We want a folding step ladder for people in flats and small houses who clean, change bulbs and reach high cupboards. They keep it in the kitchen or a hall cupboard and take it out several times a week, often with wet shoes on smooth tile. We're planning 60,000 a year.

It has to carry 120 kg on any one step, with half as much again in hand before anything bends for good. I'd like the top step at least 850 mm up, evenly spaced steps no more than 270 mm apart, and at least 200 mm front to back to stand on. People need something to hold while they climb. Open, it should stay inside 900 x 550 mm of floor. Folded, it must go into a cupboard 1,450 mm tall and be no more than 110 mm thick over the legs and steps. Keep it under 10.5 kg. One hand should fold it, with no more than about 60 N. It mustn't start to fold when someone stands right at the front edge of a step, and it mustn't swing open while it's carried upright. Water shouldn't collect in it.

We make metal housewares. We have no arc welders on the line, and the assembly people learn a job in a day, so don't count on skilled fitting or adjustment.

# The design

**What the ladder has to survive**

1. **Loads.** The rating is 120 kg × 9.81 = 1,180 N on one tread, anywhere on it. Four places matter: the middle of the width, which bends the tread; 50 mm in from one end, which puts (219 + 140)/438 = 82% on one leg; the rear edge, which loads the links and the rear legs most; and the front edge, which tries to fold the ladder. A user leaning 10 degrees also pushes sideways with 1,180 × tan 10° = 208 N.

**Getting 960 mm of climb into a thin package**

2. **Four treads, 240 mm apart.** Three rises of 270 mm reach only 810 mm, so it takes four. At 240 mm the top rim is 960 mm up.

3. **Treads that fold.** Treads fixed to the front legs would be simpler, but a 260 mm tread across a leg leaning 23 degrees still covers 260 × cos 23° = 239 mm when folded. So each tread turns on two front pivots, and a link down each side joins the rear pivots. Legs, treads and links form parallelograms. Folded, the links rest against the pivot spacers, with the treads 7.7 degrees from the legs.

4. **One movement.** Two spreaders tie tread 3 to the rear frame, so lifting the top tread also brings the rear legs in. Separate stays would need a second hand.

5. **Leg angles.** The front legs lean 23 degrees, which sets each nose 102 mm behind the one below. The rear legs lean 13 degrees. The open ladder covers 792 x 472 mm.

**Legs, and where they meet**

6. **Steel tube, 25 mm.** Take a foot over tread 3's front pivots, 298 mm into a 765 mm base, on a floor without friction. The front feet carry 1,180 × (1 − 298/765) = 720 N, and each leg bends with 720 × 298/2 = 107 N·m. A 25 x 1.5 tube (614 mm³) then sees 174 MPa, and about 316 with the user at a tread's front corner. Common aluminium extrusion yields below that, so it would need a larger section and a thicker package. A 1.2 mm wall would see about 380 at that corner, more than S355 bears, so the legs have the thicker wall and are of 500 MPa steel. The side holes lie on the bending axis, where they cost least.

7. **Thinner rear tube.** With the user at the rear edge of the top tread, the rear feet carry about 934 N. At the spreader pins that gives 934 × 131/2 = 61 N·m per leg, or 154 MPa in a 0.9 mm wall. At that tread's rear corner one leg sees about 250, where S355 would leave a factor of only 1.4, so this tube is of 500 MPa steel too. The thinner wall saves about 0.8 kg.

8. **Hinge above the top tread.** The front tube bends back 27 degrees into a handrail, and folded brackets hang the rear legs 38 mm under it. The rear legs then pass beside the top tread's rear pivots, where a bar between them can carry the tread. The price is folded thickness.

9. **Crossed braces.** A thin strip only works in tension, so two 15 x 1.5 strips cross behind the rear legs, one for each direction of sway.

**Holding the treads level, and keeping them there**

10. **One stop for all four.** The top tread lands on a 16 x 2 support bar; a 1.2 mm wall would have a factor of only 1.3 at the drain hole. The lower treads hang from the links. A load at a lower tread's rear edge pulls 1,180 × 206/138 = 1,760 N, and 82% of it on one link is 95 MPa at its largest hole. On a slippery floor the spreaders' pull adds about 12%, which makes it 106 MPa.

11. **A latch.** Weight 43 mm ahead of the front pivots lifts the top tread off the bar with 1,180 × 43/170 = 300 N, far more than the treads weigh. A sprung steel hook under that tread catches the bar. The catch slopes so that the pull draws it shut. Over-centre stays would also hold, but each side would have to be broken by hand. Here the fingers that lift the tread press the trigger.

12. **Friction for carrying.** A disc spring under each tread rivet's head presses with 220 N. Eight of them at 7.5 mm radius and a friction of 0.35 give about 4.6 N·m against swinging open upright.

**A tread light enough to have four of**

13. **Thin pan, three stiffeners.** The pan is 0.6 mm S235, drawn with a 32 mm skirt and a curled edge. Three Z sections in 0.6 mm steel of 500 MPa cross it 94 mm apart, the first 35 mm behind the nose. The tabs of the first and last double the skirt at the pivots. Sheet of 0.8 mm would add about 1.2 kg over four treads and break the mass limit.

14. **Pivots.** The tread rivets have 10 mm shoulders because they cross a 16.5 mm gap between skirt and leg. As a cantilever with all the load at one side, that is 1,180 × 17/98 = 205 MPa. A 6 mm pin would see over 900.

15. **Underfoot.** A grained PP mat, 359 x 239 mm, lies in each pan. Its raised border has four drain gaps. The water round the mat leaves by a 4 mm hole at the nose, which is also the pan's lowest side when folded.

**How each family is made**

- Frames: one length of tube each, bent at 70 and 60 mm radius, pierced and powder coated. No joint needs arc welding.
- Treads: blanked, drawn, trimmed, pierced and curled in one press line. Notches in the curl place the stiffeners, which are spot-welded in before coating.
- Stiffeners, braces and latch plate: progressive dies. Links and spreaders: blanked strip with pressed ribs.
- Brackets: blanked, pressed in one stroke, then trimmed and pierced.
- Support bar: cut, ends pressed shut, pierced.
- Latch: blanked, its trigger bent, zinc plated. Its spring is coiled wire.
- Mats, spacers, feet and shoes: moulded, the pivot spacers cored, the shoes' holes drilled and the feet's drain holes punched.
- Shoulder rivets: cold headed. Their tails are outside, where a spinning tool reaches them.
- Bought: nylon washers, disc springs, penny washers for the feet, tube plugs, semi-tubular and blind rivets.

**Order of assembly**

1. Weld the latch plate and stiffeners into the pans, coat them, and stake on the mats.
2. Build the rear frame: plugs, support bar, braces, shoes.
3. Put washers, feet and brackets on the front frame, each foot with its drain hole to the back.
4. Rivet the treads between the front legs, from inside the pans, with spacers and disc springs.
5. Rivet on the links, then the spreaders at tread 3.
6. Rivet the rear frame into the brackets and to the spreaders.
7. Fit the latch and its spring. Shoulders and spacers set the fits, so nothing is adjusted.

**Check against the brief**

The changes asked for here aren't yet in the model that follows, and all of them hold up its release.

- 120 kg with a factor of 1.5: to be tested, pans included; the sums for frames and bar give 1.6 or more, and the stiffeners reach it only by an estimate. One stiffener alone under a 100 mm wide foot at mid-span would see 1,180 × 82.5/265 = 367 MPa. With the floor and the other stiffeners sharing the load I estimate up to 315 MPa, a factor of 500/315 = 1.6, where S355 would leave 1.1. That sharing has to be worked out, since alone the stiffener has only 500/367 = 1.4; if it falls short, the stiffeners need thicker sheet. At a tread's front corner, on a floor without friction, a front leg sees 380 × 510/614 = 316 MPa, also 1.6, and with the user at the top tread's rear corner a rear leg sees about 250, a factor of 2. A friction of 0.2 takes about a quarter off each leg's stress. The support bar has 1.3 × 275/192 = 1.9 at its drain hole, with the user at that end of the top tread's rear edge. The tread rivets need a yield of at least 1.5 × 205 = 308 MPa, which the supplier must confirm for the headed C10C; otherwise they need a stronger steel. Trial bends must show that 500 MPa tube takes the frames' radii, where its outside stretches by up to about 12.5/60 = 21%.
- Top step 850 mm or more: met, 960 mm.
- Even steps, 270 mm at most: met, 240 mm.
- Standing depth of 200 mm: met, 239 mm of mat.
- Handhold: **missed** for the last step up, with the rail only 440 mm above tread 3. The rail ends only 200 mm above the top tread, so it doesn't steady someone standing there. A higher rail is needed that locks when raised and slides down outside the legs, whose bores the rivets cross; its height and weight (0.6 kg is left) have to be worked out.
- Floor space of 900 x 550 mm: met, 792 x 472 mm.
- Folded length of 1,450 mm at most: met, about 1,294 mm.
- Folded thickness of 110 mm: **missed**, 118 mm (24 ahead of the front legs' axis, 94 behind), because of the hinge under the handrail. The rail must bend back 18 degrees instead of 27, which brings the hinge 94 × (sin 27° − sin 18°) − 38 × (cos 18° − cos 27°) = 11 mm closer, and end 20 mm higher to leave room for the brackets, with the spreaders worked out anew so that the rear shoes clear the front legs, and the top tread's rear stiffener moved to meet the bar, which comes about 3 mm forward.
- Mass: not settled yet. It is about 9.9 kg summed over the pieces; the higher rail, the snap catch, the stronger latch plate and any thicker stiffeners must fit in the 0.6 kg left.
- Folding force: to be tested with the snap catch fitted; I estimate a peak near 50 N without it.
- Standing at the front edge: not settled. The latch's 300 N puts 120 MPa in the bar, but the pan floor may dent slightly at the latch plate's welds, and nothing may bend for good below 1.5 × 300 = 450 N. The plate needs a wider back or a tie to the rear stiffener; then to be tested.
- Staying shut when carried upright: to be tested, also after long use, as several folds a week wear the disc springs' rubbing faces. Carried flat with the rear frame underneath, it will open unless the hand holds both frames. A snap catch must hold the folded frames together; its place, and a grip that one hand can undo within the 60 N, have to be worked out.
- Water: open until each front foot is kept the right way round, which takes the key asked for in the next point. The rear frame and bar have drain holes, and the curl and the mat's border have gaps. Water would still stay in the front legs above their closed feet, in the 1.5 mm gap round each mat and in the heels of the rear shoes. So each front leg has a drain hole at the back, through leg and foot just above the foot washer; each shoe heel has one on either side of its rib, and each mat gap has one at the nose. A foot that turned on its leg would shut its hole.
- Grip on wet tile: to be tested. The front soles are square to the legs, so they meet the floor on a rounded edge until they squash. They must be moulded to the 23 degree lean and keyed to the legs; the key has to get past the foot washer, and its shape has to be worked out.
- No arc welding: met, with spot welds, rivets, staking and press fits throughout. 60,000 a year: not shown; press, riveting and assembly times have to be worked out. Jobs learned in a day: nothing is adjusted, but the riveting and the latch spring have to be tried with new people. Cost: not costed.

design.py (build123d, millimetres) builds the pieces and their assembly, and ends with product, the parts list, where each made piece names the folder of its shop programs. Its other words: bodies: what moves as one, the first standing still; joins: how the copies of a body hold; joints: a tree, each at 0 in the pose drawn; flexible: thin and springy; stops: copies that meet at the end of a range; loops: pins that close a linkage; springs: their two ends; order: each copy with the way it comes from, and how far; show: about six seconds of the product at work; set: formed after fitting; carries: the load of its use; yearly: how many are made in a year; spec: the ratings, loads, sizes and flows of such a product.

FILE: design.py
"""Folding four-step steel ladder, rated 120 kg, standing open."""
from math import asin, atan2, cos, degrees, hypot, pi, radians, sin, sqrt, tan

from build123d import *


# Frames
HEIGHT = 1160
TUBE, FRONT_R, REAR_R = 25, 70, 60
FRONT_WALL, REAR_WALL, BAR_WALL = 1.5, 0.9, 2
LEG_Y = 219  # middle to a leg's axis
FRONT_LEAN, REAR_LEAN = 23, 13  # from upright
KNEE, KNEE_BEND = 1103, 27  # up the front leg, where the handrail leans back
HINGE_ALONG, HINGE_DROP = 94, 38  # the rear frame's pivot, along and under the handrail
REAR_TOP = 12  # rear leg above its pivot
SPREADER_AT, BRACE_AT = 475, (375, 675)  # down the rear leg from its pivot
BAR, BAR_FLAT, BAR_END = 16, 18, 9  # support bar: tube, pressed end, end beyond the rivet
DRAIN, BAR_DRAIN_AT = 4, 160  # holes under the rear frame's base and under the bar, far from the latch
LEG_DRAIN_UP = 0.8  # from a front leg's end to the middle of its drain, which notches the end
SHOE_DRAIN_AT = (-9, 4)  # in the heel, where it curves up off the floor, and beside the rib
MAT_DRAIN_INSET = 11.25  # from a tread's nose, at the edge of the mat

# Treads
TREADS, RISE = 4, 240
TREAD_W, TREAD_D, TREAD_H, TREAD_R = 380, 260, 32, 35
PAN_EDGE, RIM = 4, 8
PAN_T, RECESS, CURL_R, CURL_ANGLE = 0.6, 1, 1.5, 240  # sheet, the mat's bed, the skirt's inward curl
NOSE, PIVOT_DROP, LINK_ARM = 54, 17, 150  # front pivot: behind the nose, under the rim, ahead of the link
MAT_T, MAT_INSET, BORDER_W, BORDER_H = 1.5, 10.5, 5, 0.5
BORDER_GAP = 2  # lets water off the mat at each side
PEG, PEG_HOLE, PEG_HEAD, PEG_HEAD_H, PEG_GRID = 3, 4, 6.5, 1.2, (224, 108, 2, 4)  # the mat's pegs, with room for its shrinkage

# Z stiffeners across each pan; their tabs double the skirt at the pivots, and the top tread's rear one lies along the support bar
STIFFENERS, Z_T, Z_R, Z_BRIM, Z_FOOT, Z_PROUD = 3, 0.6, 1, 10, 12, 0.5  # the foot stands proud of the curl
Z_FACING = (-1, 1, 1)  # the way each foot points along x; the front stiffener is turned round, so that its web bears the nose
Z_BEHIND, Z_CROP = 19, 5  # from a pivot to its web; off the foot's corners, to clear the curl
Z_WINDOW, Z_WINDOWS, Z_WINDOW_FROM, Z_WINDOW_PITCH = 15, 3, 75, 30  # holes that lighten each end of the web; its middle, which bends most, is whole
TAB_L, TAB_H, TAB_R = 32, 25, 2
TAB_PLAY, NOTCH_PLAY = 0.2, 1  # to the skirt, which the welding tongs close, and in the curl's notch

# Links, brace and bracket
LINK_W, LINK_T, BRACE_W, BRACE_T, BRACKET_T = 18, 2, 15, 1.5, 2
RIB_W, RIB_H, RIB_END = 5, 1.5, 14  # the rib's flat top, and its distance from a hole
JOGGLE_FLAT, JOGGLE_ANGLE, JOGGLE_R = 40, 6, 4  # lets the braces cross
BRACKET_GAP, BRACKET_R, BRACKET_NOSE = 26, 2, 11
BRACKET_FRONT, BRACKET_REAR, BRACKET_PITCH = 14, 36, 28

# Latch: a sprung hook under the top tread, freed by the fingers that lift the tread
LATCH_T, LATCH_R, LATCH_HUB, LATCH_RISE, LATCH_LIFT = 3, 3, 9, 3, 30  # its pin lies LATCH_RISE above the tread's pivots
LATCH_PLAY, LATCH_LIP, LATCH_NOSE, LATCH_RAMP = 1.5, 7, 4, 25  # under the bar, past the bar's middle, blunt end, lead-in
CATCH_ANGLE, RAMP_ANGLE = 30, 70  # from level; a pull on the catch draws the hook shut
TRIGGER_W, TRIGGER_L, TRIGGER_ARM, TRIGGER_DROP = 16, 18, 9, 40
PLATE_T, PLATE_R, PLATE_GAP, PLATE_L, PLATE_EDGE, PLATE_PILOT = 1.5, 1.5, 21, 25, 10, 3
LATCH_END_PLAY = 0.4
SPRING_WIRE, SPRING_R, SPRING_PITCH, SPRING_COILS = 1.4, 4.3, 1.45, 10
SPRING_LEGS, SPRING_BEND, SPRING_HOOK, SPRING_PRELOAD = (30, -45), 2.1, 5, 60  # the legs' angles from level; the hook; degrees wound up

# Plastic pieces
DRAFT = 1
SPACER_D = 22
SPACER_WALL, INSIDE_R = 1.5, 0.8
SHORT_SPACER_D = 15
FOOT_D, FOOT_H, FOOT_R = 29.5, 17, 4
FOOT_SOLE, FOOT_GRIP, FOOT_RING = 5.5, 0.5, 0.3  # under the tube's end, bore under the tube, two gripping rings
SHOE_L, SHOE_WALL, SHOE_FLARE, SHOE_RIVET_AT = 76, 3, 2, 68  # lengths from where the tube's axes meet
SHOE_EDGE, SHOE_COLLAR, SHOE_COLLAR_H, SHOE_HEEL = 2, 7, 12, 7
SHOE_RIB = 2.6
PLUG_HEAD, PLUG_DEEP, PLUG_GRIP = 2, 7, 0.1

# Rivets and washers; the holes leave room for the powder coat
COAT, PLAY = 0.07, 0.3  # powder on each face; end play of the links and spreaders, once coated
RIVET, SMALL_RIVET = 6, 5
PIVOT_HOLE, HOLE, SMALL_HOLE, BRACE_HOLE, BLIND_HOLE = 10.4, 6.4, 5.4, 5.2, 5.1
RIVET_HEAD = {RIVET: 11, SMALL_RIVET: 9}
RIVET_BORE = 0.7  # of a semi-tubular rivet's diameter
SHOULDER, FLAT_HEAD, FLAT_HEAD_H, HEAD_R = 10, 15, 3, 0.5  # shoulder rivets, put in from inside the pan
DOME, DOME_H = 10.5, 3  # their tails, spun over from outside
WASHER_D, WASHER_BORE, WASHER_T = 20, 10.5, 2  # nylon M10
DISC_D, DISC_BORE, DISC_T, DISC_FREE = 20, 10.2, 0.5, 1.15  # disc spring DIN 2093 C 20
DISC_H = 0.8  # squeezed so, each presses with 220 N, and their friction keeps the ladder folded
FOOT_WASHER_D, FOOT_WASHER_BORE, FOOT_WASHER_T = 25, 6.4, 1.5  # steel penny washer M6

# Steel blind rivet 4.8 x 8
BLIND_D = 4.8  # body diameter
BLIND_GRIP = 2.7  # a brace and the tube's curved wall
BLIND_HEAD = 10.1  # head diameter
BLIND_RIM = 0.7  # thickness of the head's rim, over the sheet
BLIND_CROWN = 2  # greatest height of the head over the sheet
BLIND_SINK = 0.0  # depth of the 120 degree countersink, 0 for a dome head
BLIND_BULB = 7.0  # diameter of the set blind end
BLIND_MANDREL = 2.95  # mandrel diameter

# Worked out from the sizes
FRONT = Rot(0, FRONT_LEAN, 0)  # z runs up the front legs
LEG_COS = cos(radians(FRONT_LEAN))
PITCH = RISE / LEG_COS
PIVOTS = [(k * RISE - PIVOT_DROP) / LEG_COS for k in range(1, TREADS + 1)]
FOOT_AT = (FOOT_R + (FOOT_D / 2 - FOOT_R) * sin(radians(FRONT_LEAN))) / LEG_COS - FOOT_R + FOOT_SOLE
RAIL = Pos(0, 0, KNEE) * Rot(0, KNEE_BEND, 0)  # z runs up the handrail
RAIL_L = (HEIGHT - TUBE / 2 - KNEE * LEG_COS) / cos(radians(FRONT_LEAN + KNEE_BEND))
HINGE = (FRONT * RAIL * Pos(HINGE_DROP, 0, HINGE_ALONG)).position
REAR = Pos(HINGE) * Rot(0, -REAR_LEAN, 0)  # z runs up the rear legs
REAR_L = (HINGE.Z - TUBE / 2 - SHOE_WALL) / cos(radians(REAR_LEAN))
BAR_X = TUBE / 2 + BAR_WALL
BAR_AT = (HINGE.Z + BAR_X * sin(radians(REAR_LEAN)) - TREADS * RISE + TREAD_H + Z_PROUD + BAR / 2) / cos(radians(REAR_LEAN))
FRONT_PINS = [(FRONT * Pos(0, 0, s)).position for s in PIVOTS]
LINK_PINS = [p + (LINK_ARM, 0, 0) for p in FRONT_PINS]
SPREADER_PIN = (REAR * Pos(0, 0, -SPREADER_AT)).position
SPREADER_L = (SPREADER_PIN - LINK_PINS[2]).length
BRACE_L = hypot(2 * LEG_Y, BRACE_AT[1] - BRACE_AT[0])
BRACE_ANGLE = degrees(atan2(BRACE_AT[1] - BRACE_AT[0], 2 * LEG_Y))
LINK_Y = TREAD_W / 2 + WASHER_T
SPREADER_Y = LINK_Y + LINK_T + WASHER_T
TREAD_X = TREAD_D / 2 - NOSE  # a tread's middle, behind its front pivot
SKIRT_HOLES = (-TREAD_X, LINK_ARM - TREAD_X)
WEBS = [k * (LINK_ARM + 2 * Z_BEHIND) / (STIFFENERS - 1) - Z_BEHIND - TREAD_X for k in range(STIFFENERS)]
FLOOR_Z, CURL_Z = PIVOT_DROP - RECESS, PIVOT_DROP - TREAD_H + CURL_R
Z_TOP, Z_BOTTOM = FLOOR_Z - PAN_T, PIVOT_DROP - TREAD_H - Z_PROUD
TAB_Y = TREAD_W / 2 - PAN_T - TAB_PLAY - Z_T  # middle to a tab's inner face
LINK_HOLES = (HOLE, HOLE, PIVOT_HOLE, HOLE)  # the third turns on the shared rivet's shoulder
LATCH_PIN = FRONT_PINS[-1] + (LINK_ARM + Z_BEHIND + Z_FOOT, 0, LATCH_RISE)  # over the edge of the stiffener's foot, on which the hook rests
LATCH = Pos(LATCH_PIN) * Rot(90, 0, 0)  # y is up, z runs along the latch's pin
LATCH_BACK = Vector(TREAD_D - NOSE - LINK_ARM - Z_BEHIND - Z_FOOT - CURL_R, CURL_Z - LATCH_RISE).rotate(Axis.Z, -LATCH_LIFT).X - CURL_R  # lifted, it meets the curl
LATCH_Z = PLATE_GAP / 2 - LATCH_END_PLAY - LATCH_T
PLATE_TOP = Z_TOP - LATCH_RISE
FOLD = 90 - FRONT_LEAN - degrees(asin((SPACER_D + LINK_W) / 2 / LINK_ARM))  # the links meet the spacers
SIDES = (-1, 1)
WINDOWS = [s * (Z_WINDOW_FROM + k * Z_WINDOW_PITCH) for s in SIDES for k in range(Z_WINDOWS)]


def both_legs(side_view):
    """The corners of a U, from one leg's corners in the middle plane."""
    return [p + (0, -LEG_Y, 0) for p in side_view] + [p + (0, LEG_Y, 0) for p in side_view[::-1]]


def front_holes():
    """Mouth, direction, diameter and depth of each rivet or drain hole."""
    holes = []
    for s in SIDES:
        for wall, d in ((-s, PIVOT_HOLE), (s, HOLE)):  # the inner wall takes a rivet's shoulder, the outer its tail
            holes += [((0, s * LEG_Y + wall * TUBE / 2, z), (0, -wall, 0), d, TUBE / 2) for z in PIVOTS]
        for z in (HINGE_ALONG, HINGE_ALONG + BRACKET_PITCH):
            holes.append(((RAIL * Pos(-TUBE / 2, s * LEG_Y, z)).position, Plane(RAIL).x_dir, SMALL_HOLE, TUBE))
        holes.append(((TUBE / 2, s * LEG_Y, FOOT_AT + LEG_DRAIN_UP), (-1, 0, 0), DRAIN, TUBE / 2))
    return holes


def rear_holes():
    holes = [((0, 0, -REAR_L - TUBE / 2), (0, 0, 1), DRAIN, TUBE / 2)]
    for s in SIDES:
        across = ((0, HOLE), (SPREADER_AT, HOLE), (REAR_L - SHOE_RIVET_AT, SMALL_HOLE))
        holes += [((0, s * (LEG_Y + TUBE / 2), -z), (0, -s, 0), d, TUBE) for z, d in across]
        behind = ((BAR_AT, HOLE, TUBE), *((z, BLIND_HOLE, TUBE / 2) for z in BRACE_AT))
        holes += [((TUBE / 2, s * LEG_Y, -z), (-1, 0, 0), d, depth) for z, d, depth in behind]
    return holes


FRONT_PATH = both_legs([Vector(0, 0, FOOT_AT), RAIL.position, (RAIL * Pos(0, 0, RAIL_L)).position])
REAR_PATH = both_legs([Vector(0, 0, REAR_TOP), Vector(0, 0, -REAR_L)])


def make_frame(corners, radius, wall, holes):
    with BuildPart() as frame:
        with BuildLine():
            path = FilletPolyline(*corners, radius=radius)
        with BuildSketch(Plane(corners[0], z_dir=corners[1] - corners[0])):
            Circle(TUBE / 2)
            Circle(TUBE / 2 - wall, mode=Mode.SUBTRACT)
        sweep(path=path)
        for mouth, way, d, depth in holes:
            with Locations(Plane(mouth, z_dir=way)):
                Cylinder(d / 2, 2 * depth, mode=Mode.SUBTRACT)
    return frame.part


def make_front_frame():
    return make_frame(FRONT_PATH, FRONT_R, FRONT_WALL, front_holes())


def make_rear_frame():
    return make_frame(REAR_PATH, REAR_R, REAR_WALL, rear_holes())


def make_support_bar():
    # Along z; its pressed ends lie flat on the legs and are not cupped round them
    flat_from = LEG_Y + BAR_END - BAR_FLAT
    round_to = flat_from - 1.2 * BAR
    wide = pi * (BAR - BAR_WALL) / 2 + BAR_WALL
    with BuildPart() as bar:
        for inset, mode in ((0, Mode.ADD), (BAR_WALL - 0.01, Mode.SUBTRACT)):
            with BuildSketch(Plane.XY.offset(round_to)) as ring:
                SlotOverall(BAR - 2 * inset + 0.01, BAR - 2 * inset, rotation=90)
            with BuildSketch(Plane.XY.offset(flat_from)) as shut:
                SlotOverall(wide - 2 * inset, 2 * (BAR_WALL - inset), rotation=90)
            loft(ruled=True, mode=mode)
            extrude(ring.sketch, round_to, dir=(0, 0, -1), mode=mode)
            if mode == Mode.ADD:
                extrude(shut.sketch, BAR_FLAT, dir=(0, 0, 1))
        with Locations(Pos(0, 0, LEG_Y) * Rot(0, 90, 0)):
            Cylinder(HOLE / 2, BAR, mode=Mode.SUBTRACT)
        mirror(about=Plane.XY)
        with Locations(Pos(0, -BAR / 2, -BAR_DRAIN_AT) * Rot(90, 0, 0)):
            Cylinder(DRAIN / 2, BAR, mode=Mode.SUBTRACT)
    return bar.part


def bracket_line():
    """The middle of the sheet: a saddle for the handrail, two shoulders and the cheeks."""
    saddle, shoulder = (TUBE + BRACKET_T) / 2, BRACKET_R + BRACKET_T / 2
    wrap = degrees(asin((BRACKET_GAP / 2 - BRACKET_R) / (saddle + shoulder)))
    with BuildLine() as line:
        seat = JernArc((0, -saddle), (1, 0), saddle, wrap)
        turn = JernArc(seat @ 1, seat % 1, shoulder, -90 - wrap)
        Line(turn @ 1, ((turn @ 1).X, -HINGE_DROP - 2 * BRACKET_NOSE))
        mirror(about=Plane.YZ)
    return line.line


def make_bracket():
    """x runs along the handrail's axis; the pivot lies under the origin."""
    shoulder = -TUBE / 2 - BRACKET_T
    with BuildPart() as bracket:
        with BuildSketch(Plane.YZ):
            trace(bracket_line(), BRACKET_T)
        extrude(amount=2 * BRACKET_REAR, both=True)
        with BuildSketch(Plane.XZ):
            with BuildLine():
                back = Polyline((-BRACKET_FRONT, shoulder), (-BRACKET_FRONT, 0), (BRACKET_REAR, 0), (BRACKET_REAR, shoulder))
                nose = CenterArc((0, -HINGE_DROP), BRACKET_NOSE, 187, 131)
                Line(back @ 0, nose @ 0)
                Line(back @ 1, nose @ 1)
            make_face()
            with Locations((0, -HINGE_DROP)):
                Circle(HOLE / 2, mode=Mode.SUBTRACT)
        extrude(amount=TUBE, both=True, mode=Mode.INTERSECT)
        with Locations((0, 0), (BRACKET_PITCH, 0)):
            Cylinder(SMALL_HOLE / 2, 2 * TUBE, mode=Mode.SUBTRACT)
    return bracket.part


def tread_outline(inset):
    with BuildSketch() as outline:
        RectangleRounded(TREAD_D - 2 * inset, TREAD_W - 2 * inset, TREAD_R - inset)
    return outline.sketch


def pan_block(inset, bottom):
    """The room within the pan's outside (inset 0) or its inside (inset PAN_T)."""
    top = PIVOT_DROP - inset
    with BuildPart() as block:
        with BuildSketch(Plane.XY.offset(top)):
            add(tread_outline(inset))
        extrude(amount=bottom - top)
        fillet(block.edges().group_by(Axis.Z)[-1], PAN_EDGE - inset)
        with BuildSketch(Plane.XY.offset(top)):
            add(tread_outline(RIM - inset * tan(radians(22.5))))
        with BuildSketch(Plane.XY.offset(top - RECESS)):
            add(tread_outline(RIM + RECESS - inset * tan(radians(22.5))))
        loft(ruled=True, mode=Mode.SUBTRACT)
    return block.part


def notches(width):
    """Gaps in the curl, which let the stiffeners in, place them and drain it."""
    with BuildSketch() as gaps:
        with Locations([(x - way * TAB_L / 2, 0) for x, way in zip(WEBS, Z_FACING)]):
            Rectangle(TAB_L + 2 * NOTCH_PLAY, width)
    return gaps.sketch


def make_tread(curled=True):
    """z = 0 at the pivots. Until it is curled, the skirt runs straight on."""
    mid, edge = CURL_R - PAN_T / 2, PIVOT_DROP - TREAD_H
    bottom = CURL_Z if curled else CURL_Z - radians(CURL_ANGLE) * mid
    with BuildPart() as tread:
        add(pan_block(0, bottom))
        add(pan_block(PAN_T, bottom), mode=Mode.SUBTRACT)
        if curled:
            with BuildSketch(Plane.XZ):
                with BuildLine():
                    JernArc(((TREAD_D - PAN_T) / 2, CURL_Z), (0, -1), mid, -CURL_ANGLE)
                trace(line_width=PAN_T)
            sweep(path=tread_outline(0).wire())
            extrude(Pos(0, 0, edge) * (notches(TREAD_W) & tread_outline(0)), CURL_R)
        extrude(Pos(0, 0, edge) * notches(TREAD_W + 2), -TREAD_H, mode=Mode.SUBTRACT)
        extrude(Pos(0, 0, edge) * (notches(TREAD_W) & tread_outline(PAN_T)), 2 * CURL_R, mode=Mode.SUBTRACT)
        with BuildSketch(Plane.XZ):
            with Locations([(x, 0) for x in SKIRT_HOLES]):
                Circle(PIVOT_HOLE / 2)
        extrude(amount=TREAD_W, both=True, mode=Mode.SUBTRACT)
        with GridLocations(*PEG_GRID):
            Cylinder(PEG_HOLE / 2, 2 * TREAD_H, mode=Mode.SUBTRACT)
        with Locations((MAT_DRAIN_INSET - TREAD_D / 2, 0)):
            Cylinder(DRAIN / 2, 2 * TREAD_H, mode=Mode.SUBTRACT)
    return tread.part


def stiffener_line():
    """The middle of the sheet: foot, web and brim."""
    low, high = Z_BOTTOM + Z_T / 2, Z_TOP - Z_T / 2
    return [(-Z_FOOT, low), (0, low), (0, high), (Z_BRIM, high)]


def make_stiffener():
    """Along x, with z = 0 at the pivots. Brim and tabs point away from the foot, so that tongs and rivets reach them."""
    with BuildPart() as stiffener:
        with BuildSketch(Plane.YZ):
            with BuildLine():
                FilletPolyline(*stiffener_line(), radius=Z_R + Z_T / 2)
            trace(line_width=Z_T)
        extrude(amount=TAB_Y - TAB_R)
        chamfer(stiffener.edges().filter_by(Axis.Z).group_by(Axis.Y)[0].sort_by(Axis.X)[-1], Z_CROP)
        with BuildSketch():
            with BuildLine():
                bend = JernArc((TAB_Y - TAB_R, 0), (1, 0), TAB_R + Z_T / 2, 90)
                Line(bend @ 1, ((bend @ 1).X, TAB_L))
            trace(line_width=Z_T)
        extrude(amount=TAB_H / 2, both=True)
        with Locations(Pos(TAB_Y, Z_BEHIND, 0) * Rot(0, 90, 0)):
            Cylinder(PIVOT_HOLE / 2, 4 * Z_T, mode=Mode.SUBTRACT)
        mirror(about=Plane.YZ)
        with BuildSketch(Plane.XZ):
            with Locations([(x, 0) for x in WINDOWS]):
                Circle(Z_WINDOW / 2)
        extrude(amount=Z_T, both=True, mode=Mode.SUBTRACT)
    return stiffener.part


def make_mat(staked=True):
    """Its field has a coarse etched grain for grip, which is too fine to draw"""
    with BuildPart() as mat:
        with BuildSketch():
            add(tread_outline(MAT_INSET))
        extrude(amount=MAT_T + BORDER_H)
        fillet(mat.edges().group_by(Axis.Z)[-1], 2 * BORDER_H)
        with BuildSketch(Plane.XY.offset(MAT_T + BORDER_H)):
            add(tread_outline(MAT_INSET + BORDER_W))
        extrude(amount=-BORDER_H, taper=45, mode=Mode.SUBTRACT)
        with BuildSketch(Plane.XY.offset(MAT_T)):
            Rectangle(BORDER_GAP, TREAD_W)
            Rectangle(TREAD_D, BORDER_GAP)
        extrude(amount=BORDER_H, mode=Mode.SUBTRACT)
        with Locations((MAT_DRAIN_INSET - TREAD_D / 2, 0)):
            Cylinder((DRAIN + 1) / 2, 4 * MAT_T, mode=Mode.SUBTRACT)  # uncovers the pan's drain hole
        with BuildSketch():
            with GridLocations(*PEG_GRID):
                Circle(PEG / 2)
        extrude(amount=-PAN_T - (0 if staked else PEG_HEAD_H * (PEG_HEAD / PEG) ** 2))
        if staked:
            with BuildSketch(Plane.XY.offset(-PAN_T)):
                with GridLocations(*PEG_GRID):
                    Circle(PEG_HEAD / 2)
            extrude(amount=-PEG_HEAD_H)
    return mat.part


def ribs(pitch, holes):
    """A rib between each two holes, standing on z = 0."""
    with BuildPart() as row:
        with BuildSketch():
            with Locations([((k + 0.5) * pitch, 0) for k in range(holes - 1)]):
                SlotOverall(pitch - 2 * (RIB_END - RIB_H), RIB_W + 2 * RIB_H)
        extrude(amount=RIB_H, taper=45)
    return row.part


def make_ribbed_strip(pitch, holes):
    """Along x from its first hole, on z = 0; holes: their diameters."""
    with BuildPart() as strip:
        with BuildSketch():
            SlotCenterPoint((pitch * (len(holes) - 1) / 2, 0), (0, 0), LINK_W)
            for k, d in enumerate(holes):
                with Locations((k * pitch, 0)):
                    Circle(d / 2, mode=Mode.SUBTRACT)
        extrude(amount=LINK_T)
        add(Pos(0, 0, LINK_T) * ribs(pitch, len(holes)))
        add(ribs(pitch, len(holes)), mode=Mode.SUBTRACT)
    return strip.part

def make_side_link():
    return make_ribbed_strip(PITCH, LINK_HOLES)


def make_spreader():
    return make_ribbed_strip(SPREADER_L, (HOLE, HOLE))


def brace_line():
    """The middle of the strip, joggled by half its thickness at the crossing."""
    half = [(JOGGLE_FLAT / 2, BRACE_T / 2), (JOGGLE_FLAT / 2 + BRACE_T / 2 / tan(radians(JOGGLE_ANGLE)), 0), (BRACE_L / 2 + BRACE_W * 0.6, 0)]
    return [(-x, z) for x, z in half[::-1]] + half


def make_brace():
    with BuildPart() as brace:
        with BuildSketch(Plane.XZ):
            with BuildLine():
                FilletPolyline(*brace_line(), radius=JOGGLE_R + BRACE_T / 2)
            trace(line_width=BRACE_T)
        extrude(amount=BRACE_W, both=True)
        with BuildSketch():
            SlotOverall(2 * brace_line()[-1][0], BRACE_W)
            with GridLocations(BRACE_L, 0, 2, 1):
                Circle(BRACE_HOLE / 2, mode=Mode.SUBTRACT)
            Circle(SMALL_HOLE / 2, mode=Mode.SUBTRACT)
        extrude(amount=2 * BRACE_T, both=True, mode=Mode.INTERSECT)
    return brace.part

def latch_outline(trigger_end):
    """Corners of the flat and their radii, about the pin: hub, throat, catch, lead-in, trigger and back."""
    bar = (LATCH.inverse() * REAR * Pos(BAR_X, 0, -BAR_AT)).position
    catch, ramp = Vector(-1, 0).rotate(Axis.Z, -CATCH_ANGLE), Vector(1, 0).rotate(Axis.Z, -RAMP_ANGLE)
    under = catch.rotate(Axis.Z, 90)
    touch = bar + under * (BAR / 2 + LATCH_PLAY)
    tip = touch + catch * LATCH_LIP
    nose = tip + under * LATCH_NOSE
    hook = [(touch - catch * (touch.X / catch.X), BAR / 2), (tip, LATCH_T / 2), (nose, LATCH_T / 2), (nose + ramp * LATCH_RAMP, LATCH_T / 2)]
    front, rear, relief, top = LATCH_BACK, LATCH_BACK + TRIGGER_W, LATCH_T - TRIGGER_DROP, TRIGGER_ARM - TRIGGER_DROP
    hub = [(-LATCH_HUB, LATCH_HUB, LATCH_HUB), (-LATCH_HUB, -LATCH_HUB / 2, LATCH_HUB), (0, -1.5 * LATCH_HUB, LATCH_T)]
    trigger = [(front, relief, LATCH_T / 2), (front, trigger_end, LATCH_T), (rear, trigger_end, LATCH_T), (rear, top, LATCH_T), (front, top, LATCH_T / 2)]
    return [*hub, *((p.X, p.Y, r) for p, r in hook), *trigger, (LATCH_BACK, LATCH_HUB, LATCH_HUB)]


def make_latch():
    """Flat on z = 0, with its trigger bent toward -z."""
    corners = latch_outline(-TRIGGER_DROP - TRIGGER_L)
    with BuildPart() as latch:
        with BuildSketch() as plan:
            Polygon(*(corner[:2] for corner in corners), align=None)
            for x, y, r in corners:
                fillet(plan.vertices().sort_by_distance((x, y, 0))[0], r)
            with Locations((LATCH_BACK - 1, -TRIGGER_DROP)):
                Rectangle(2 * TRIGGER_W, 2 * TRIGGER_DROP, align=(Align.MIN, Align.MAX), mode=Mode.SUBTRACT)
            Circle(HOLE / 2, mode=Mode.SUBTRACT)
        extrude(amount=LATCH_T)
        with BuildSketch(Plane.YZ.offset(LATCH_BACK)):
            with BuildLine():
                bend = JernArc((-TRIGGER_DROP, LATCH_T / 2), (-1, 0), LATCH_R + LATCH_T / 2, 90)
                Line(bend @ 1, ((bend @ 1).X, -TRIGGER_L))
            trace(line_width=LATCH_T)
        extrude(amount=TRIGGER_W)
        fillet(latch.edges().filter_by(Axis.Y).group_by(Axis.Z)[0], LATCH_T)
    return latch.part


def plate_line():
    """The middle of the sheet, about the latch's pin: a lug, the back under the pan's floor, and the other lug."""
    side, top = (PLATE_GAP + PLATE_T) / 2, PLATE_TOP - PLATE_T / 2
    return [(-PLATE_EDGE, -side), (top, -side), (top, side), (-PLATE_EDGE, side)]


def make_latch_plate():
    with BuildPart() as plate:
        with BuildSketch(Plane.YZ.offset(-PLATE_EDGE)):
            with BuildLine():
                FilletPolyline(*plate_line(), radius=PLATE_R + PLATE_T / 2)
            trace(line_width=PLATE_T)
        extrude(amount=PLATE_L)
        Cylinder(HOLE / 2, 2 * PLATE_GAP, mode=Mode.SUBTRACT)
        with Locations(Pos(PLATE_L / 2 - PLATE_EDGE, PLATE_TOP) * Rot(90, 0, 0)):
            Cylinder(PLATE_PILOT / 2, 4 * PLATE_T, mode=Mode.SUBTRACT)
    return plate.part


def spring_line():
    """The wire's middle: a leg that bears on the latch plate, the coil, and a leg that hooks behind the latch."""
    up, down = (Vector(1, 0).rotate(Axis.Z, angle) for angle in SPRING_LEGS)
    turns = SPRING_COILS + (SPRING_LEGS[1] - SPRING_LEGS[0] + 180) / 360
    start = Pos(0, 0, SPRING_WIRE - PLATE_GAP / 2) * Rot(0, 0, SPRING_LEGS[0] + 90)
    coil = start * Edge.make_helix(SPRING_PITCH, SPRING_PITCH * turns, SPRING_R)
    tip = coil @ 0 + up * (PLATE_TOP - PLATE_T - SPRING_WIRE / 2 * up.X - (coil @ 0).Y) / up.Y
    knee = coil @ 1 + down * (LATCH_BACK + SPRING_WIRE / 2 - (coil @ 1).X) / down.X
    return Line(tip, coil @ 0), coil, FilletPolyline(coil @ 1, knee, knee + (0, 0, SPRING_HOOK), radius=SPRING_BEND)


def make_latch_spring():
    leg, coil, hook = spring_line()
    with BuildPart() as spring:
        with BuildSketch(Plane(leg @ 0, z_dir=leg % 0)):
            Circle(SPRING_WIRE / 2)
        sweep(path=Wire([*leg.edges(), coil, *hook.edges()]))
    return spring.part


def make_saddle_spacer(d, bore, gap, cored):
    """Flat on z = 0; its saddle takes a leg that runs along x."""
    tall, slope = gap + TUBE / 2, tan(radians(DRAFT / 2))
    with BuildPart() as spacer:
        with BuildSketch(Plane.XZ) as half:
            Polygon((bore / 2, 0), (d / 2, 0), (d / 2 - tall * slope, tall), (bore / 2 + tall * slope, tall), align=None)
            if cored:
                hub, ring = bore / 2 + SPACER_WALL, d / 2 - SPACER_WALL
                Polygon((hub + tall * slope, SPACER_WALL), (ring - tall * slope, SPACER_WALL), (ring, tall), (hub, tall), align=None, mode=Mode.SUBTRACT)
                fillet(half.vertices().group_by(Axis.Y)[1], INSIDE_R)
        revolve(axis=Axis.Z)
        with Locations(Pos(0, 0, tall) * Rot(0, 90, 0)):
            Cylinder(TUBE / 2, 2 * d, mode=Mode.SUBTRACT)
    return spacer.part


def make_spacer():
    return make_saddle_spacer(SPACER_D, PIVOT_HOLE, LEG_Y - TUBE / 2 - TREAD_W / 2, cored=True)


def make_short_spacer():
    return make_saddle_spacer(SHORT_SPACER_D, HOLE, LEG_Y - TUBE / 2 - SPREADER_Y - LINK_T, cored=False)


def make_washer(d, bore, t):
    """Bought."""
    with BuildPart() as washer:
        with BuildSketch():
            Circle(d / 2)
            Circle(bore / 2, mode=Mode.SUBTRACT)
        extrude(amount=t)
    return washer.part


def make_disc_spring():
    """Bought, drawn free; its outer edge lies on z = 0."""
    with BuildPart() as disc:
        with BuildSketch(Plane.XZ):
            Polygon((DISC_D / 2, 0), (DISC_D / 2, DISC_T), (DISC_BORE / 2, DISC_FREE), (DISC_BORE / 2, DISC_FREE - DISC_T), align=None)
        revolve(axis=Axis.Z)
    return disc.part


def make_foot():
    """A soft cap, stretched over the tube, whose end lies on z = 0 on a steel washer."""
    top, bore, lean = FOOT_H - FOOT_SOLE, (TUBE - FOOT_GRIP) / 2, tan(radians(DRAFT))
    with BuildPart() as foot:
        with BuildSketch(Plane.XZ) as half:
            Polygon((0, -FOOT_SOLE), (FOOT_D / 2, -FOOT_SOLE), (FOOT_D / 2 + FOOT_H * lean, top), (bore + top * lean / 2, top), (bore, -FOOT_WASHER_T), (0, -FOOT_WASHER_T), align=None)
            fillet(half.vertices().group_by(Axis.Y)[0].sort_by(Axis.X)[-1], FOOT_R)
            with Locations([(bore + 2 * FOOT_RING, top * k / 3) for k in (1, 2)]):
                Circle(3 * FOOT_RING)
        revolve(axis=Axis.Z)
        with Locations(Pos(TUBE / 2, 0, LEG_DRAIN_UP) * Rot(0, 90, 0)):
            Cylinder(DRAIN / 2, TUBE / 3, mode=Mode.SUBTRACT)
    return foot.part


def shoe_corner(r):
    """Two round-bottomed troughs of radius r, along x and y, mitred at a rounded heel."""
    with BuildPart() as corner:
        with BuildSketch():
            with Locations((-r - 0.1, -r - 0.1)):
                RectangleRounded(1.5 * SHOE_L, 1.5 * SHOE_L, r - SHOE_HEEL, align=Align.MIN)
        extrude(amount=TUBE, both=True)
        for plane in (Plane.XZ, Plane.YZ):
            with BuildSketch(plane):
                with BuildLine():
                    keel = CenterArc((0, 0), r, 90 + SHOE_FLARE, 180 - 2 * SHOE_FLARE)
                    Polyline(keel @ 1, keel @ 1 + (keel % 1) * 2 * SHOE_L, keel @ 0 - (keel % 0) * 2 * SHOE_L, keel @ 0)
                make_face()
            extrude(amount=2 * SHOE_L, both=True, mode=Mode.INTERSECT)
    return corner.part


def shoe_side():
    """All that lies outside the shoe's open edge, seen from the side."""
    r, collar = REAR_R + SHOE_EDGE, SHOE_L - SHOE_COLLAR_H
    with BuildSketch() as side:
        with BuildLine():
            edge = CenterArc((REAR_R, REAR_R), r, 187, 83)
            Polyline(edge @ 1, (SHOE_L, -SHOE_EDGE), (SHOE_L, -SHOE_L), (-SHOE_L, -SHOE_L), (-SHOE_L, SHOE_L), (SHOE_COLLAR, SHOE_L), (SHOE_COLLAR, collar), edge @ 0)
        make_face()
    return side.sketch


def make_shoe(drilled=True):
    """The base tube runs along x and the leg along y; the bend lies on a rib."""
    outside = shoe_corner(TUBE / 2 + SHOE_WALL)
    with BuildPart() as shoe:
        with BuildSketch(Plane((-TUBE / 2, -TUBE / 2, 0), x_dir=(0, 0, 1), z_dir=(-1, 1, 0))):
            Trapezoid(SHOE_RIB, SHOE_L, 90 - DRAFT * 0.6, align=(Align.CENTER, Align.MIN))
        extrude(amount=SHOE_L, both=True)
        with BuildSketch():
            with Locations((-TUBE / 2 - 0.1, -TUBE / 2 - 0.1)):
                RectangleRounded(3 * SHOE_L, 3 * SHOE_L, REAR_R + TUBE / 2, align=Align.MIN)
        extrude(amount=TUBE, both=True, mode=Mode.SUBTRACT)
        add(outside, mode=Mode.INTERSECT)
        add(outside - shoe_corner(TUBE / 2))
        add(shoe_side())
        extrude(amount=TUBE, both=True, mode=Mode.INTERSECT)
        if drilled:
            with Locations(Pos(0, SHOE_RIVET_AT) * Rot(0, 90, 0)):
                Cylinder(SMALL_HOLE / 2, 2 * TUBE, mode=Mode.SUBTRACT)
            with Locations(*[Pos(SHOE_DRAIN_AT[0], -TUBE / 2, s * SHOE_DRAIN_AT[1]) * Rot(90, 0, 0) for s in SIDES]):
                Cylinder(DRAIN / 2, 4 * SHOE_WALL, mode=Mode.SUBTRACT)
    return shoe.part


def make_plug():
    """Bought; the tube ends on z = 0 and runs down."""
    bore = TUBE / 2 - REAR_WALL
    with BuildPart() as plug:
        with BuildSketch(Plane.XZ) as half:
            Polygon((0, 0), (bore - 2.5, 0), (bore - 2.5, -PLUG_DEEP), (bore - 1, -PLUG_DEEP), (bore - 1, 0), (TUBE / 2, 0), (TUBE / 2, PLUG_HEAD), (0, PLUG_HEAD), align=None)
            fillet(half.vertices().group_by(Axis.Y)[-1].sort_by(Axis.X)[-1], PLUG_HEAD * 0.6)
            with Locations([(bore - 1, -PLUG_DEEP * k / 4) for k in (1, 2, 3)]):
                Rectangle(2 + PLUG_GRIP, 0.8)  # barbs as they are squeezed in the tube; free, they are 0.8 over its bore
        revolve(axis=Axis.Z)
    return plug.part


def make_rivet(d, grip):
    """A semi-tubular rivet, as set: its head lies on z = 0 and its tail is rolled over at -grip."""
    head, high, bore, roll = RIVET_HEAD[d] / 2, 0.3 * d, RIVET_BORE * d / 2, 0.75 * d
    with BuildPart() as rivet:
        with BuildSketch(Plane.XZ):
            with BuildLine():
                Polyline((head, high / 4), (head, 0), (d / 2, 0), (d / 2, -grip), (roll, -grip))
                SagittaArc((roll, -grip), (bore, -grip), d / 6)
                Polyline((bore, -grip), (0, d / 5 - grip), (0, high))
                TangentArc((0, high), (head, high / 4), tangent=(1, 0))
            make_face()
        revolve(axis=Axis.Z)
    return rivet.part


def make_shoulder_rivet(head, shoulder, dome):
    """As set, with its head's face on z = 0; head, shoulder and dome are given from the ladder's middle."""
    step, grip = shoulder - head, dome - head
    with BuildPart() as rivet:
        with BuildSketch(Plane.XZ) as half:
            with BuildLine():
                Polyline((0, grip + DOME_H), (0, -FLAT_HEAD_H), (FLAT_HEAD / 2, -FLAT_HEAD_H), (FLAT_HEAD / 2, 0), (SHOULDER / 2, 0),
                         (SHOULDER / 2, step), (RIVET / 2, step), (RIVET / 2, grip), (DOME / 2, grip))
                TangentArc((0, grip + DOME_H), (DOME / 2, grip), tangent=(1, 0))
            make_face()
            fillet(half.vertices().group_by(Axis.X)[-1], HEAD_R)
        revolve(axis=Axis.Z)
    return rivet.part


def make_tread_rivet():
    return make_shoulder_rivet(*SHOULDER_RIVETS["Tread rivet"])


def make_link_rivet():
    return make_shoulder_rivet(*SHOULDER_RIVETS["Link rivet"])


def make_shared_rivet():
    return make_shoulder_rivet(*SHOULDER_RIVETS["Shared rivet"])


def make_blind_body():
    bore, back = BLIND_MANDREL / 2, -BLIND_GRIP
    with BuildPart() as body:
        with BuildSketch(Plane.XZ):
            with BuildLine():
                Polyline((BLIND_HEAD / 2, BLIND_RIM), (BLIND_HEAD / 2, 0), (BLIND_D / 2, -BLIND_SINK), (BLIND_D / 2, back))
                Spline((BLIND_D / 2, back), (BLIND_BULB / 2, back - 0.4 * BLIND_D), (0.54 * BLIND_D, back - BLIND_D), tangents=((1, 0), (-0.2, -1)))  # swollen by the mandrel
                Polyline((0.54 * BLIND_D, back - BLIND_D), (bore, back - BLIND_D), (bore, BLIND_CROWN))
                ThreePointArc((bore, BLIND_CROWN), (0.32 * BLIND_HEAD, BLIND_RIM + 0.72 * (BLIND_CROWN - BLIND_RIM)), (BLIND_HEAD / 2, BLIND_RIM))
            make_face()
        revolve(axis=Axis.Z)
    return body.part


def make_blind_mandrel():
    top, tail = 0.3 * BLIND_CROWN, -BLIND_GRIP - BLIND_D
    with BuildPart() as mandrel:
        with Locations((0, 0, (top + tail) / 2)):
            Cylinder(BLIND_MANDREL / 2, top - tail)  # broken off inside the head
        with Locations((0, 0, tail - 0.2 * BLIND_D)):
            Cylinder(0.46 * BLIND_D, 0.4 * BLIND_D)
        fillet(mandrel.edges().group_by(Axis.Z)[0], 0.25 * BLIND_D)
    return mandrel.part


# Diameter and grip of each bought semi-tubular rivet
RIVETS = {
    "Spreader rivet": (RIVET, LEG_Y + TUBE / 2 - SPREADER_Y + 4 * COAT + PLAY),
    "Hinge rivet": (RIVET, BRACKET_GAP + 2 * BRACKET_T),
    "Bracket rivet": (SMALL_RIVET, TUBE + BRACKET_T),
    "Bar rivet": (RIVET, TUBE + 2 * BAR_WALL),
    "Shoe rivet": (SMALL_RIVET, TUBE + SHOE_WALL),
    "Brace rivet": (SMALL_RIVET, 2 * BRACE_T),
    "Latch rivet": (RIVET, PLATE_GAP + 2 * PLATE_T),
}
# Middle of the ladder to each shoulder rivet's head, shoulder and dome
SHOULDER_RIVETS = {
    # It seats inside the leg's outer wall and so squeezes the disc spring; three coats take the place of the tab's play
    "Tread rivet": (TAB_Y - DISC_H, LEG_Y + sqrt((TUBE / 2 - FRONT_WALL) ** 2 - (SHOULDER / 2) ** 2), LEG_Y + TUBE / 2),
    "Link rivet": (TAB_Y - 2 * COAT - PLAY, LINK_Y, LINK_Y + LINK_T),
    "Shared rivet": (TAB_Y - 4 * COAT - PLAY, SPREADER_Y, SPREADER_Y + LINK_T),
}


def outward(point, side, y):
    """On the pivot through point, y from the middle, with z pointing outward."""
    return Pos(point.X, side * y, point.Z) * Rot(-90 * side, 0, 0)


def strip_place(a, b, side, y):
    """A ribbed strip from a to b, its inner face y from the middle and its rib inward."""
    return Plane(a + (0, side * (y + LINK_T), 0), x_dir=b - a, z_dir=(0, -side, 0)).location


def on_leg(frame, z, side, y):
    """On a hole across a leg, with x along the leg and z pointing outward."""
    return frame * Plane((0, side * y, z), x_dir=(0, 0, 1), z_dir=(0, side, 0)).location


if __name__ == "__main__":
    tread, stiffener, mat, spacer, washer = make_tread(), make_stiffener(), make_mat(), make_spacer(), make_washer(WASHER_D, WASHER_BORE, WASHER_T)
    bracket, link, spreader, brace = make_bracket(), make_side_link(), make_spreader(), make_brace()
    foot, shoe, plug, short_spacer = make_foot(), make_shoe(), make_plug(), make_short_spacer()
    disc_spring, foot_washer = make_disc_spring(), make_washer(FOOT_WASHER_D, FOOT_WASHER_BORE, FOOT_WASHER_T)
    rivet = {name: make_rivet(*sizes) for name, sizes in RIVETS.items()} | {name: make_shoulder_rivet(*sizes) for name, sizes in SHOULDER_RIVETS.items()}
    head = {name: sizes[0] for name, sizes in SHOULDER_RIVETS.items()}
    treads = [Pos(p + (TREAD_X, 0, 0)) for p in FRONT_PINS]
    brackets = [FRONT * RAIL * Pos(0, s * LEG_Y, HINGE_ALONG) * Rot(0, -90, 0) for s in SIDES]
    crossing = REAR * Pos(TUBE / 2 + BRACE_T / 2, 0, -sum(BRACE_AT) / 2)
    brace_ends = [REAR * Pos(TUBE / 2 + BRACE_T, s * LEG_Y, -z) * Rot(0, 90, 0) for z in BRACE_AT for s in SIDES]
    outside = LEG_Y + TUBE / 2
    assembly = Compound(children=[
        FRONT * make_front_frame(),  # Front frame-1
        *[FRONT * Pos(0, s * LEG_Y, FOOT_AT) * foot for s in SIDES],  # Foot
        *[FRONT * Pos(0, s * LEG_Y, FOOT_AT - FOOT_WASHER_T) * foot_washer for s in SIDES],  # Foot washer
        *[place * bracket for place in brackets],  # Bracket
        *[place * Pos(x, 0, TUBE / 2) * rivet["Bracket rivet"] for place in brackets for x in (0, BRACKET_PITCH)],  # Bracket rivet
        *[place * tread for place in treads],  # Tread
        *[place * Pos(x, 0, 0) * Rot(0, 0, 90 * way) * stiffener for place in treads for x, way in zip(WEBS, Z_FACING)],  # Stiffener
        *[place * Pos(0, 0, FLOOR_Z) * mat for place in treads],  # Mat
        *[on_leg(FRONT, z, s, TREAD_W / 2) * spacer for z in PIVOTS for s in SIDES],  # Spacer
        *[on_leg(FRONT, z, s, head["Tread rivet"]) * rivet["Tread rivet"] for z in PIVOTS for s in SIDES],  # Tread rivet
        *[outward(p, s, TAB_Y) * Rot(180, 0, 0) * disc_spring for p in FRONT_PINS for s in SIDES],  # Disc spring
        *[outward(p, s, TREAD_W / 2) * washer for p in LINK_PINS for s in SIDES],  # Washer
        *[outward(LINK_PINS[2], s, LINK_Y + LINK_T) * washer for s in SIDES],  # Washer
        *[strip_place(LINK_PINS[0], LINK_PINS[-1], s, LINK_Y) * link for s in SIDES],  # Side link
        *[strip_place(LINK_PINS[2], SPREADER_PIN, s, SPREADER_Y) * spreader for s in SIDES],  # Spreader
        *[outward(LINK_PINS[k], s, head["Link rivet"]) * rivet["Link rivet"] for k in (0, 1, 3) for s in SIDES],  # Link rivet
        *[outward(LINK_PINS[2], s, head["Shared rivet"]) * rivet["Shared rivet"] for s in SIDES],  # Shared rivet
        REAR * make_rear_frame(),  # Rear frame-1
        *[REAR * Pos(0, s * LEG_Y, REAR_TOP) * plug for s in SIDES],  # Plug
        *[outward(HINGE, s, LEG_Y + BRACKET_GAP / 2 + BRACKET_T) * rivet["Hinge rivet"] for s in SIDES],  # Hinge rivet
        *[on_leg(REAR, -SPREADER_AT, s, SPREADER_Y + LINK_T) * short_spacer for s in SIDES],  # Short spacer
        *[on_leg(REAR, -SPREADER_AT, s, outside) * rivet["Spreader rivet"] for s in SIDES],  # Spreader rivet
        REAR * Pos(BAR_X, 0, -BAR_AT) * Rot(90, 0, 0) * make_support_bar(),  # Support bar-1
        *[REAR * Pos(-TUBE / 2, s * LEG_Y, -BAR_AT) * Rot(0, -90, 0) * rivet["Bar rivet"] for s in SIDES],  # Bar rivet
        *[crossing * Rot(90 - s * BRACE_ANGLE, 0, 0) * Rot(0, 90 * s, 0) * brace for s in SIDES],  # Brace
        crossing * Pos(-BRACE_T, 0, 0) * Rot(0, -90, 0) * rivet["Brace rivet"],  # Brace rivet-1
        *[place * make_blind_body() for place in brace_ends],  # Blind rivet
        *[place * make_blind_mandrel() for place in brace_ends],  # Mandrel
        *[REAR * Pos(0, s * LEG_Y, -REAR_L) * Rot(0, 0, -90 * s) * Rot(90, 0, 0) * shoe for s in SIDES],  # Shoe

        *[on_leg(REAR, SHOE_RIVET_AT - REAR_L, s, outside + SHOE_WALL) * rivet["Shoe rivet"] for s in SIDES],  # Shoe rivet
        LATCH * make_latch_plate(),  # Latch plate-1
        LATCH * Pos(0, 0, LATCH_Z) * make_latch(),  # Latch-1
        LATCH * make_latch_spring(),  # Latch spring-1
        LATCH * Pos(0, 0, PLATE_GAP / 2 + PLATE_T) * rivet["Latch rivet"],  # Latch rivet-1
    ])


def copies(name, *numbers):
    return [f"{name}-{n}" for n in numbers]


def made(name, material, finish, **more):
    return {name: {"folder": name.lower().replace(" ", "_"), "material": material, "finish": finish, **more}}


def hinge(name, on, moves, at, **more):
    return {"name": name, "type": "hinge", "on": on, "moves": moves, "at": at, "axis": [0, -1, 0], **more}


def pin(a, b, at):
    return {"between": [a, b], "at": at, "axis": [0, 1, 0]}


def from_sides(name, near, far, travel):
    return [{"put": copies(name, *near), "from": [0, -1, 0], "travel": travel}, {"put": copies(name, *far), "from": [0, 1, 0], "travel": travel}]


def from_inside(name, near, far, travel):
    """Up into the pan, then outward."""
    return [{"put": copies(name, n), "path": [[0, -s * travel, 0], [0, 0, -40]]} for s, numbers in zip(SIDES, (near, far)) for n in numbers]


def put(names, way, travel):
    return {"put": names, "from": way, "travel": travel}


WHITE, BLACK, PLASTIC = "#f0f0f2 paint", "#1c1d1c paint", "#262626 plastic"
PANS = copies("Tread", 1, 2, 3, 4)
BLIND_RIVETS = copies("Blind rivet", 1, 2, 3, 4) + copies("Mandrel", 1, 2, 3, 4)
UP_FRONT, UP_REAR, BEHIND, UNDER_RAIL = Plane(FRONT).z_dir, Plane(REAR).z_dir, Plane(REAR).x_dir, Plane(FRONT * RAIL).x_dir
ODD, EVEN = (1, 3, 5, 7), (2, 4, 6, 8)
UNDER_PANS = [copies("Stiffener", *range(k * STIFFENERS + 1, (k + 1) * STIFFENERS + 1)) for k in range(TREADS)]
BEARER = UNDER_PANS[-1][-1]

SPRING_ENDS = [(LATCH * Pos(p)).position for p in (spring_line()[0] @ 0, spring_line()[-1] @ 1)]

product = {
    "name": "Folding four-step steel ladder",
    "yearly": 60000,
    "pieces": {
        **made("Front frame", "high-strength steel 500 MPa", WHITE),
        **made("Rear frame", "high-strength steel 500 MPa", WHITE),
        **made("Support bar", "structural steel S355", WHITE),
        **made("Tread", "mild steel S235", WHITE),  # cold-rolled drawing sheet of that strength
        **made("Stiffener", "high-strength steel 500 MPa", WHITE),
        **made("Latch plate", "steel DC01", WHITE),
        **made("Bracket", "steel DC01", BLACK),
        **made("Side link", "structural steel S355", BLACK),
        **made("Spreader", "structural steel S355", BLACK),
        **made("Brace", "steel DC01", BLACK),
        **made("Latch", "mild steel S235", "zinc steel"),
        **made("Latch spring", "spring steel", "zinc steel", flexible=True),
        **made("Tread rivet", "cold-heading steel C10C", "zinc steel", set=True),
        **made("Link rivet", "cold-heading steel C10C", "zinc steel", set=True),
        **made("Shared rivet", "cold-heading steel C10C", "zinc steel", set=True),
        **made("Mat", "PP", "#3c3c3c plastic", set=True),
        **made("Spacer", "PP", PLASTIC),
        **made("Short spacer", "PP", PLASTIC),
        **made("Foot", "TPE", PLASTIC),
        **made("Shoe", "PVC", PLASTIC),  # plasticised, so that it grips the floor
        "Washer": {"bought": "NYLON M10"},
        "Disc spring": {"bought": "disc spring DIN 2093 C, 20 x 10.2 x 0.5, 254 N", "material": "spring steel 51CrV4", "finish": "phosphated, dark grey", "grams": 0.91, "flexible": True},
        "Foot washer": {"bought": "large or penny washer M6, 25 x 1.5, zinc steel", "material": "mild steel", "finish": "zinc steel", "grams": 5.4},
        "Plug": {"bought": f"short ribbed plug for tube dia. {TUBE} x {REAR_WALL}", "material": "polyethylene", "finish": PLASTIC},
        **{name: {"bought": "steel blind rivet 4.8 x 8, dome, zinc steel, grip 2 to 4", "material": "mild steel", "finish": "zinc steel", "grams": grams, "set": True}
           for name, grams in (("Blind rivet", 1.51), ("Mandrel", 0.54))},
        **{name: {"bought": f"semi-tubular rivet {d} x {round(grip + 0.6 * d)}, oval head, steel", "material": "zinc steel", "finish": "zinc steel", "set": True} for name, (d, grip) in RIVETS.items()},
    },
    "bodies": {
        "front frame": ["Front frame-1"],
        **{f"tread {k + 1}": [pan, *UNDER_PANS[k], f"Mat-{k + 1}", *copies("Disc spring", ODD[k], EVEN[k]), *copies("Washer", ODD[k], EVEN[k], *[9, 10] * (k == 2)),
                              *["Latch plate-1", "Latch rivet-1", "Latch spring-1"] * (k == 3)] for k, pan in enumerate(PANS)},
        **{f"link {n}": [f"Side link-{n}", *copies("Link rivet", n, n + 2, n + 4)] for n in (1, 2)},
        **{f"spreader {n}": [f"Spreader-{n}", f"Shared rivet-{n}"] for n in (1, 2)},
        "rear frame": ["Rear frame-1", "Support bar-1", "Brace rivet-1", *BLIND_RIVETS,
                       *[f"{name}-{n}" for name in ("Plug", "Bar rivet", "Short spacer", "Spreader rivet", "Brace", "Shoe", "Shoe rivet") for n in (1, 2)]],
        "latch": ["Latch-1"],
    },
    "joins": [
        *[[stiffener, pan, "weld"] for pan, under in zip(PANS, UNDER_PANS) for stiffener in under],  # spot welds along the brim, and two in each tab
        ["Latch plate-1", "Tread-4", "weld"],  # two spot welds between its lugs
        *[[f"Tread rivet-{n}", "Front frame-1", "stake"] for n in ODD + EVEN],  # tails spun down on their shoulders
        *[[f"Link rivet-{n + k}", f"Side link-{n}", "stake"] for n in (1, 2) for k in (0, 2, 4)],
        *[[f"Shared rivet-{n}", f"Spreader-{n}", "stake"] for n in (1, 2)],
        *[[f"Mat-{k + 1}", pan, "stake"] for k, pan in enumerate(PANS)],  # pegs headed with a hot tool
        *[[f"Foot-{n}", "Front frame-1", "press"] for n in (1, 2)],
        *[[f"Plug-{n}", "Rear frame-1", "press"] for n in (1, 2)],
        *[[f"Mandrel-{n}", f"Blind rivet-{n}", "crimp"] for n in (1, 2, 3, 4)],  # setting closes the body on the mandrel's stub
    ],
    "joints": [
        hinge("fold", "front frame", "tread 4", FRONT_PINS[3], range=[0, FOLD], after={"latch": LATCH_LIFT}, holds_by=["Disc spring-7", "Tread rivet-7"], lifted=True),
        *[hinge(f"tread {k + 1}", "front frame", f"tread {k + 1}", FRONT_PINS[k]) for k in range(3)],
        *[hinge(f"link {n}", "tread 4", f"link {n}", LINK_PINS[3] + (0, s * LINK_Y, 0)) for n, s in zip((1, 2), SIDES)],
        *[hinge(f"spreader {n}", "tread 3", f"spreader {n}", LINK_PINS[2] + (0, s * SPREADER_Y, 0)) for n, s in zip((1, 2), SIDES)],
        hinge("rear frame", "front frame", "rear frame", HINGE),
        hinge("latch", "tread 4", "latch", LATCH_PIN, range=[0, LATCH_LIFT]),
    ],
    "loops": [
        *[pin(f"link {n}", body, at + (0, s * LINK_Y, 0)) for n, s in zip((1, 2), SIDES) for body, at in zip(("tread 1", "tread 2", f"spreader {n}"), LINK_PINS)],
        *[pin(f"spreader {n}", "rear frame", SPREADER_PIN + (0, s * SPREADER_Y, 0)) for n, s in zip((1, 2), SIDES)],
    ],
    "stops": [
        {"joint": "fold", "at": 0, "between": [BEARER, "Support bar-1"]},
        {"joint": "fold", "at": FOLD, "between": ["Side link-1", "Spacer-5"]},
        {"joint": "latch", "at": 0, "between": ["Latch-1", BEARER]},
        {"joint": "latch", "at": LATCH_LIFT, "between": ["Latch-1", "Tread-4"]},
    ],
    "springs": [{"copy": "Latch spring-1", "from": ["tread 4", SPRING_ENDS[0]], "to": ["latch", SPRING_ENDS[1]]}],
    "order": [
        # Each pan comes curled from the press line, and is coated after its welding and before its mat goes on
        *[{"group": f"tread {k + 1}", "steps": [{"put": [pan]}, put(UNDER_PANS[k], [0, 0, -1], 40), put([f"Mat-{k + 1}"], [0, 0, 1], 15)]} for k, pan in enumerate(PANS[:-1])],
        {"group": "tread 4", "steps": [{"put": ["Tread-4"]}, put(["Latch plate-1"], [0, 0, -1], 40), put(UNDER_PANS[-1], [0, 0, -1], 40), put(["Mat-4"], [0, 0, 1], 15)]},
        {"group": "hook", "steps": [{"put": ["Latch-1"]}, {"put": ["Latch spring-1"], "path": [[0, 10, 0], [0, 0, 30]]}]},
        {"group": "rear", "steps": [
            {"put": ["Rear frame-1"]}, put(copies("Plug", 1, 2), UP_REAR, 15),
            put(["Support bar-1"], BEHIND, 30), put(copies("Bar rivet", 1, 2), -BEHIND, 35),
            put(["Brace-1"], BEHIND, 20), put(["Brace-2"], BEHIND, 20), put(BLIND_RIVETS, BEHIND, 15), put(["Brace rivet-1"], -BEHIND, 15),
            *from_sides("Shoe", [1], [2], 100), *from_sides("Shoe rivet", [1], [2], 35), *from_sides("Short spacer", [2], [1], 15)]},
        {"put": ["Front frame-1"]}, put(copies("Foot washer", 1, 2), -UP_FRONT, 10), put(copies("Foot", 1, 2), -UP_FRONT, 20),
        put(copies("Bracket", 1, 2), UNDER_RAIL, 20), put(copies("Bracket rivet", 1, 2, 3, 4), -UNDER_RAIL, 35),
        *from_sides("Spacer", EVEN, ODD, 20),
        *[put([f"@tread {k}"], [-1, 0, 0], 300) for k in (1, 2, 3, 4)],
        *from_inside("Disc spring", ODD, EVEN, 5), *from_inside("Tread rivet", ODD, EVEN, 55), *from_sides("Washer", ODD, EVEN, 10),
        *from_sides("Side link", [1], [2], 60), *from_inside("Link rivet", ODD[:3], EVEN[:3], 15),
        *from_sides("Washer", [9], [10], 10), *from_sides("Spreader", [1], [2], 10), *from_inside("Shared rivet", [1], [2], 20),
        put(["@rear"], [1, 0, -0.1], 200), *from_sides("Hinge rivet", [1], [2], 40), *from_sides("Spreader rivet", [1], [2], 40),
        {"put": ["@hook"], "path": [[LATCH_HUB + 0.5, 0, -5], [0, 0, -40]]}, {"put": ["Latch rivet-1"], "path": [[0, -35, 0], [10, 0, 0], [0, 0, -40]]},
    ],
    "show": [
        {"move": {"latch": LATCH_LIFT}, "seconds": 0.5},
        {"move": {"fold": FOLD}, "seconds": 2.5},
        {"move": {"fold": 0}, "seconds": 2.5},
        {"move": {"latch": 0}, "seconds": 0.5},
    ],
    "carries": [{"on": [pan], "newtons": 1180} for pan in PANS],  # 120 kg on one tread at a time, through its mat
    "spec": {"size": [775, None, HEIGHT], "work": [{"drive": "fold", "by": "hand", "out": "rear frame", "travel": 38}]},
}
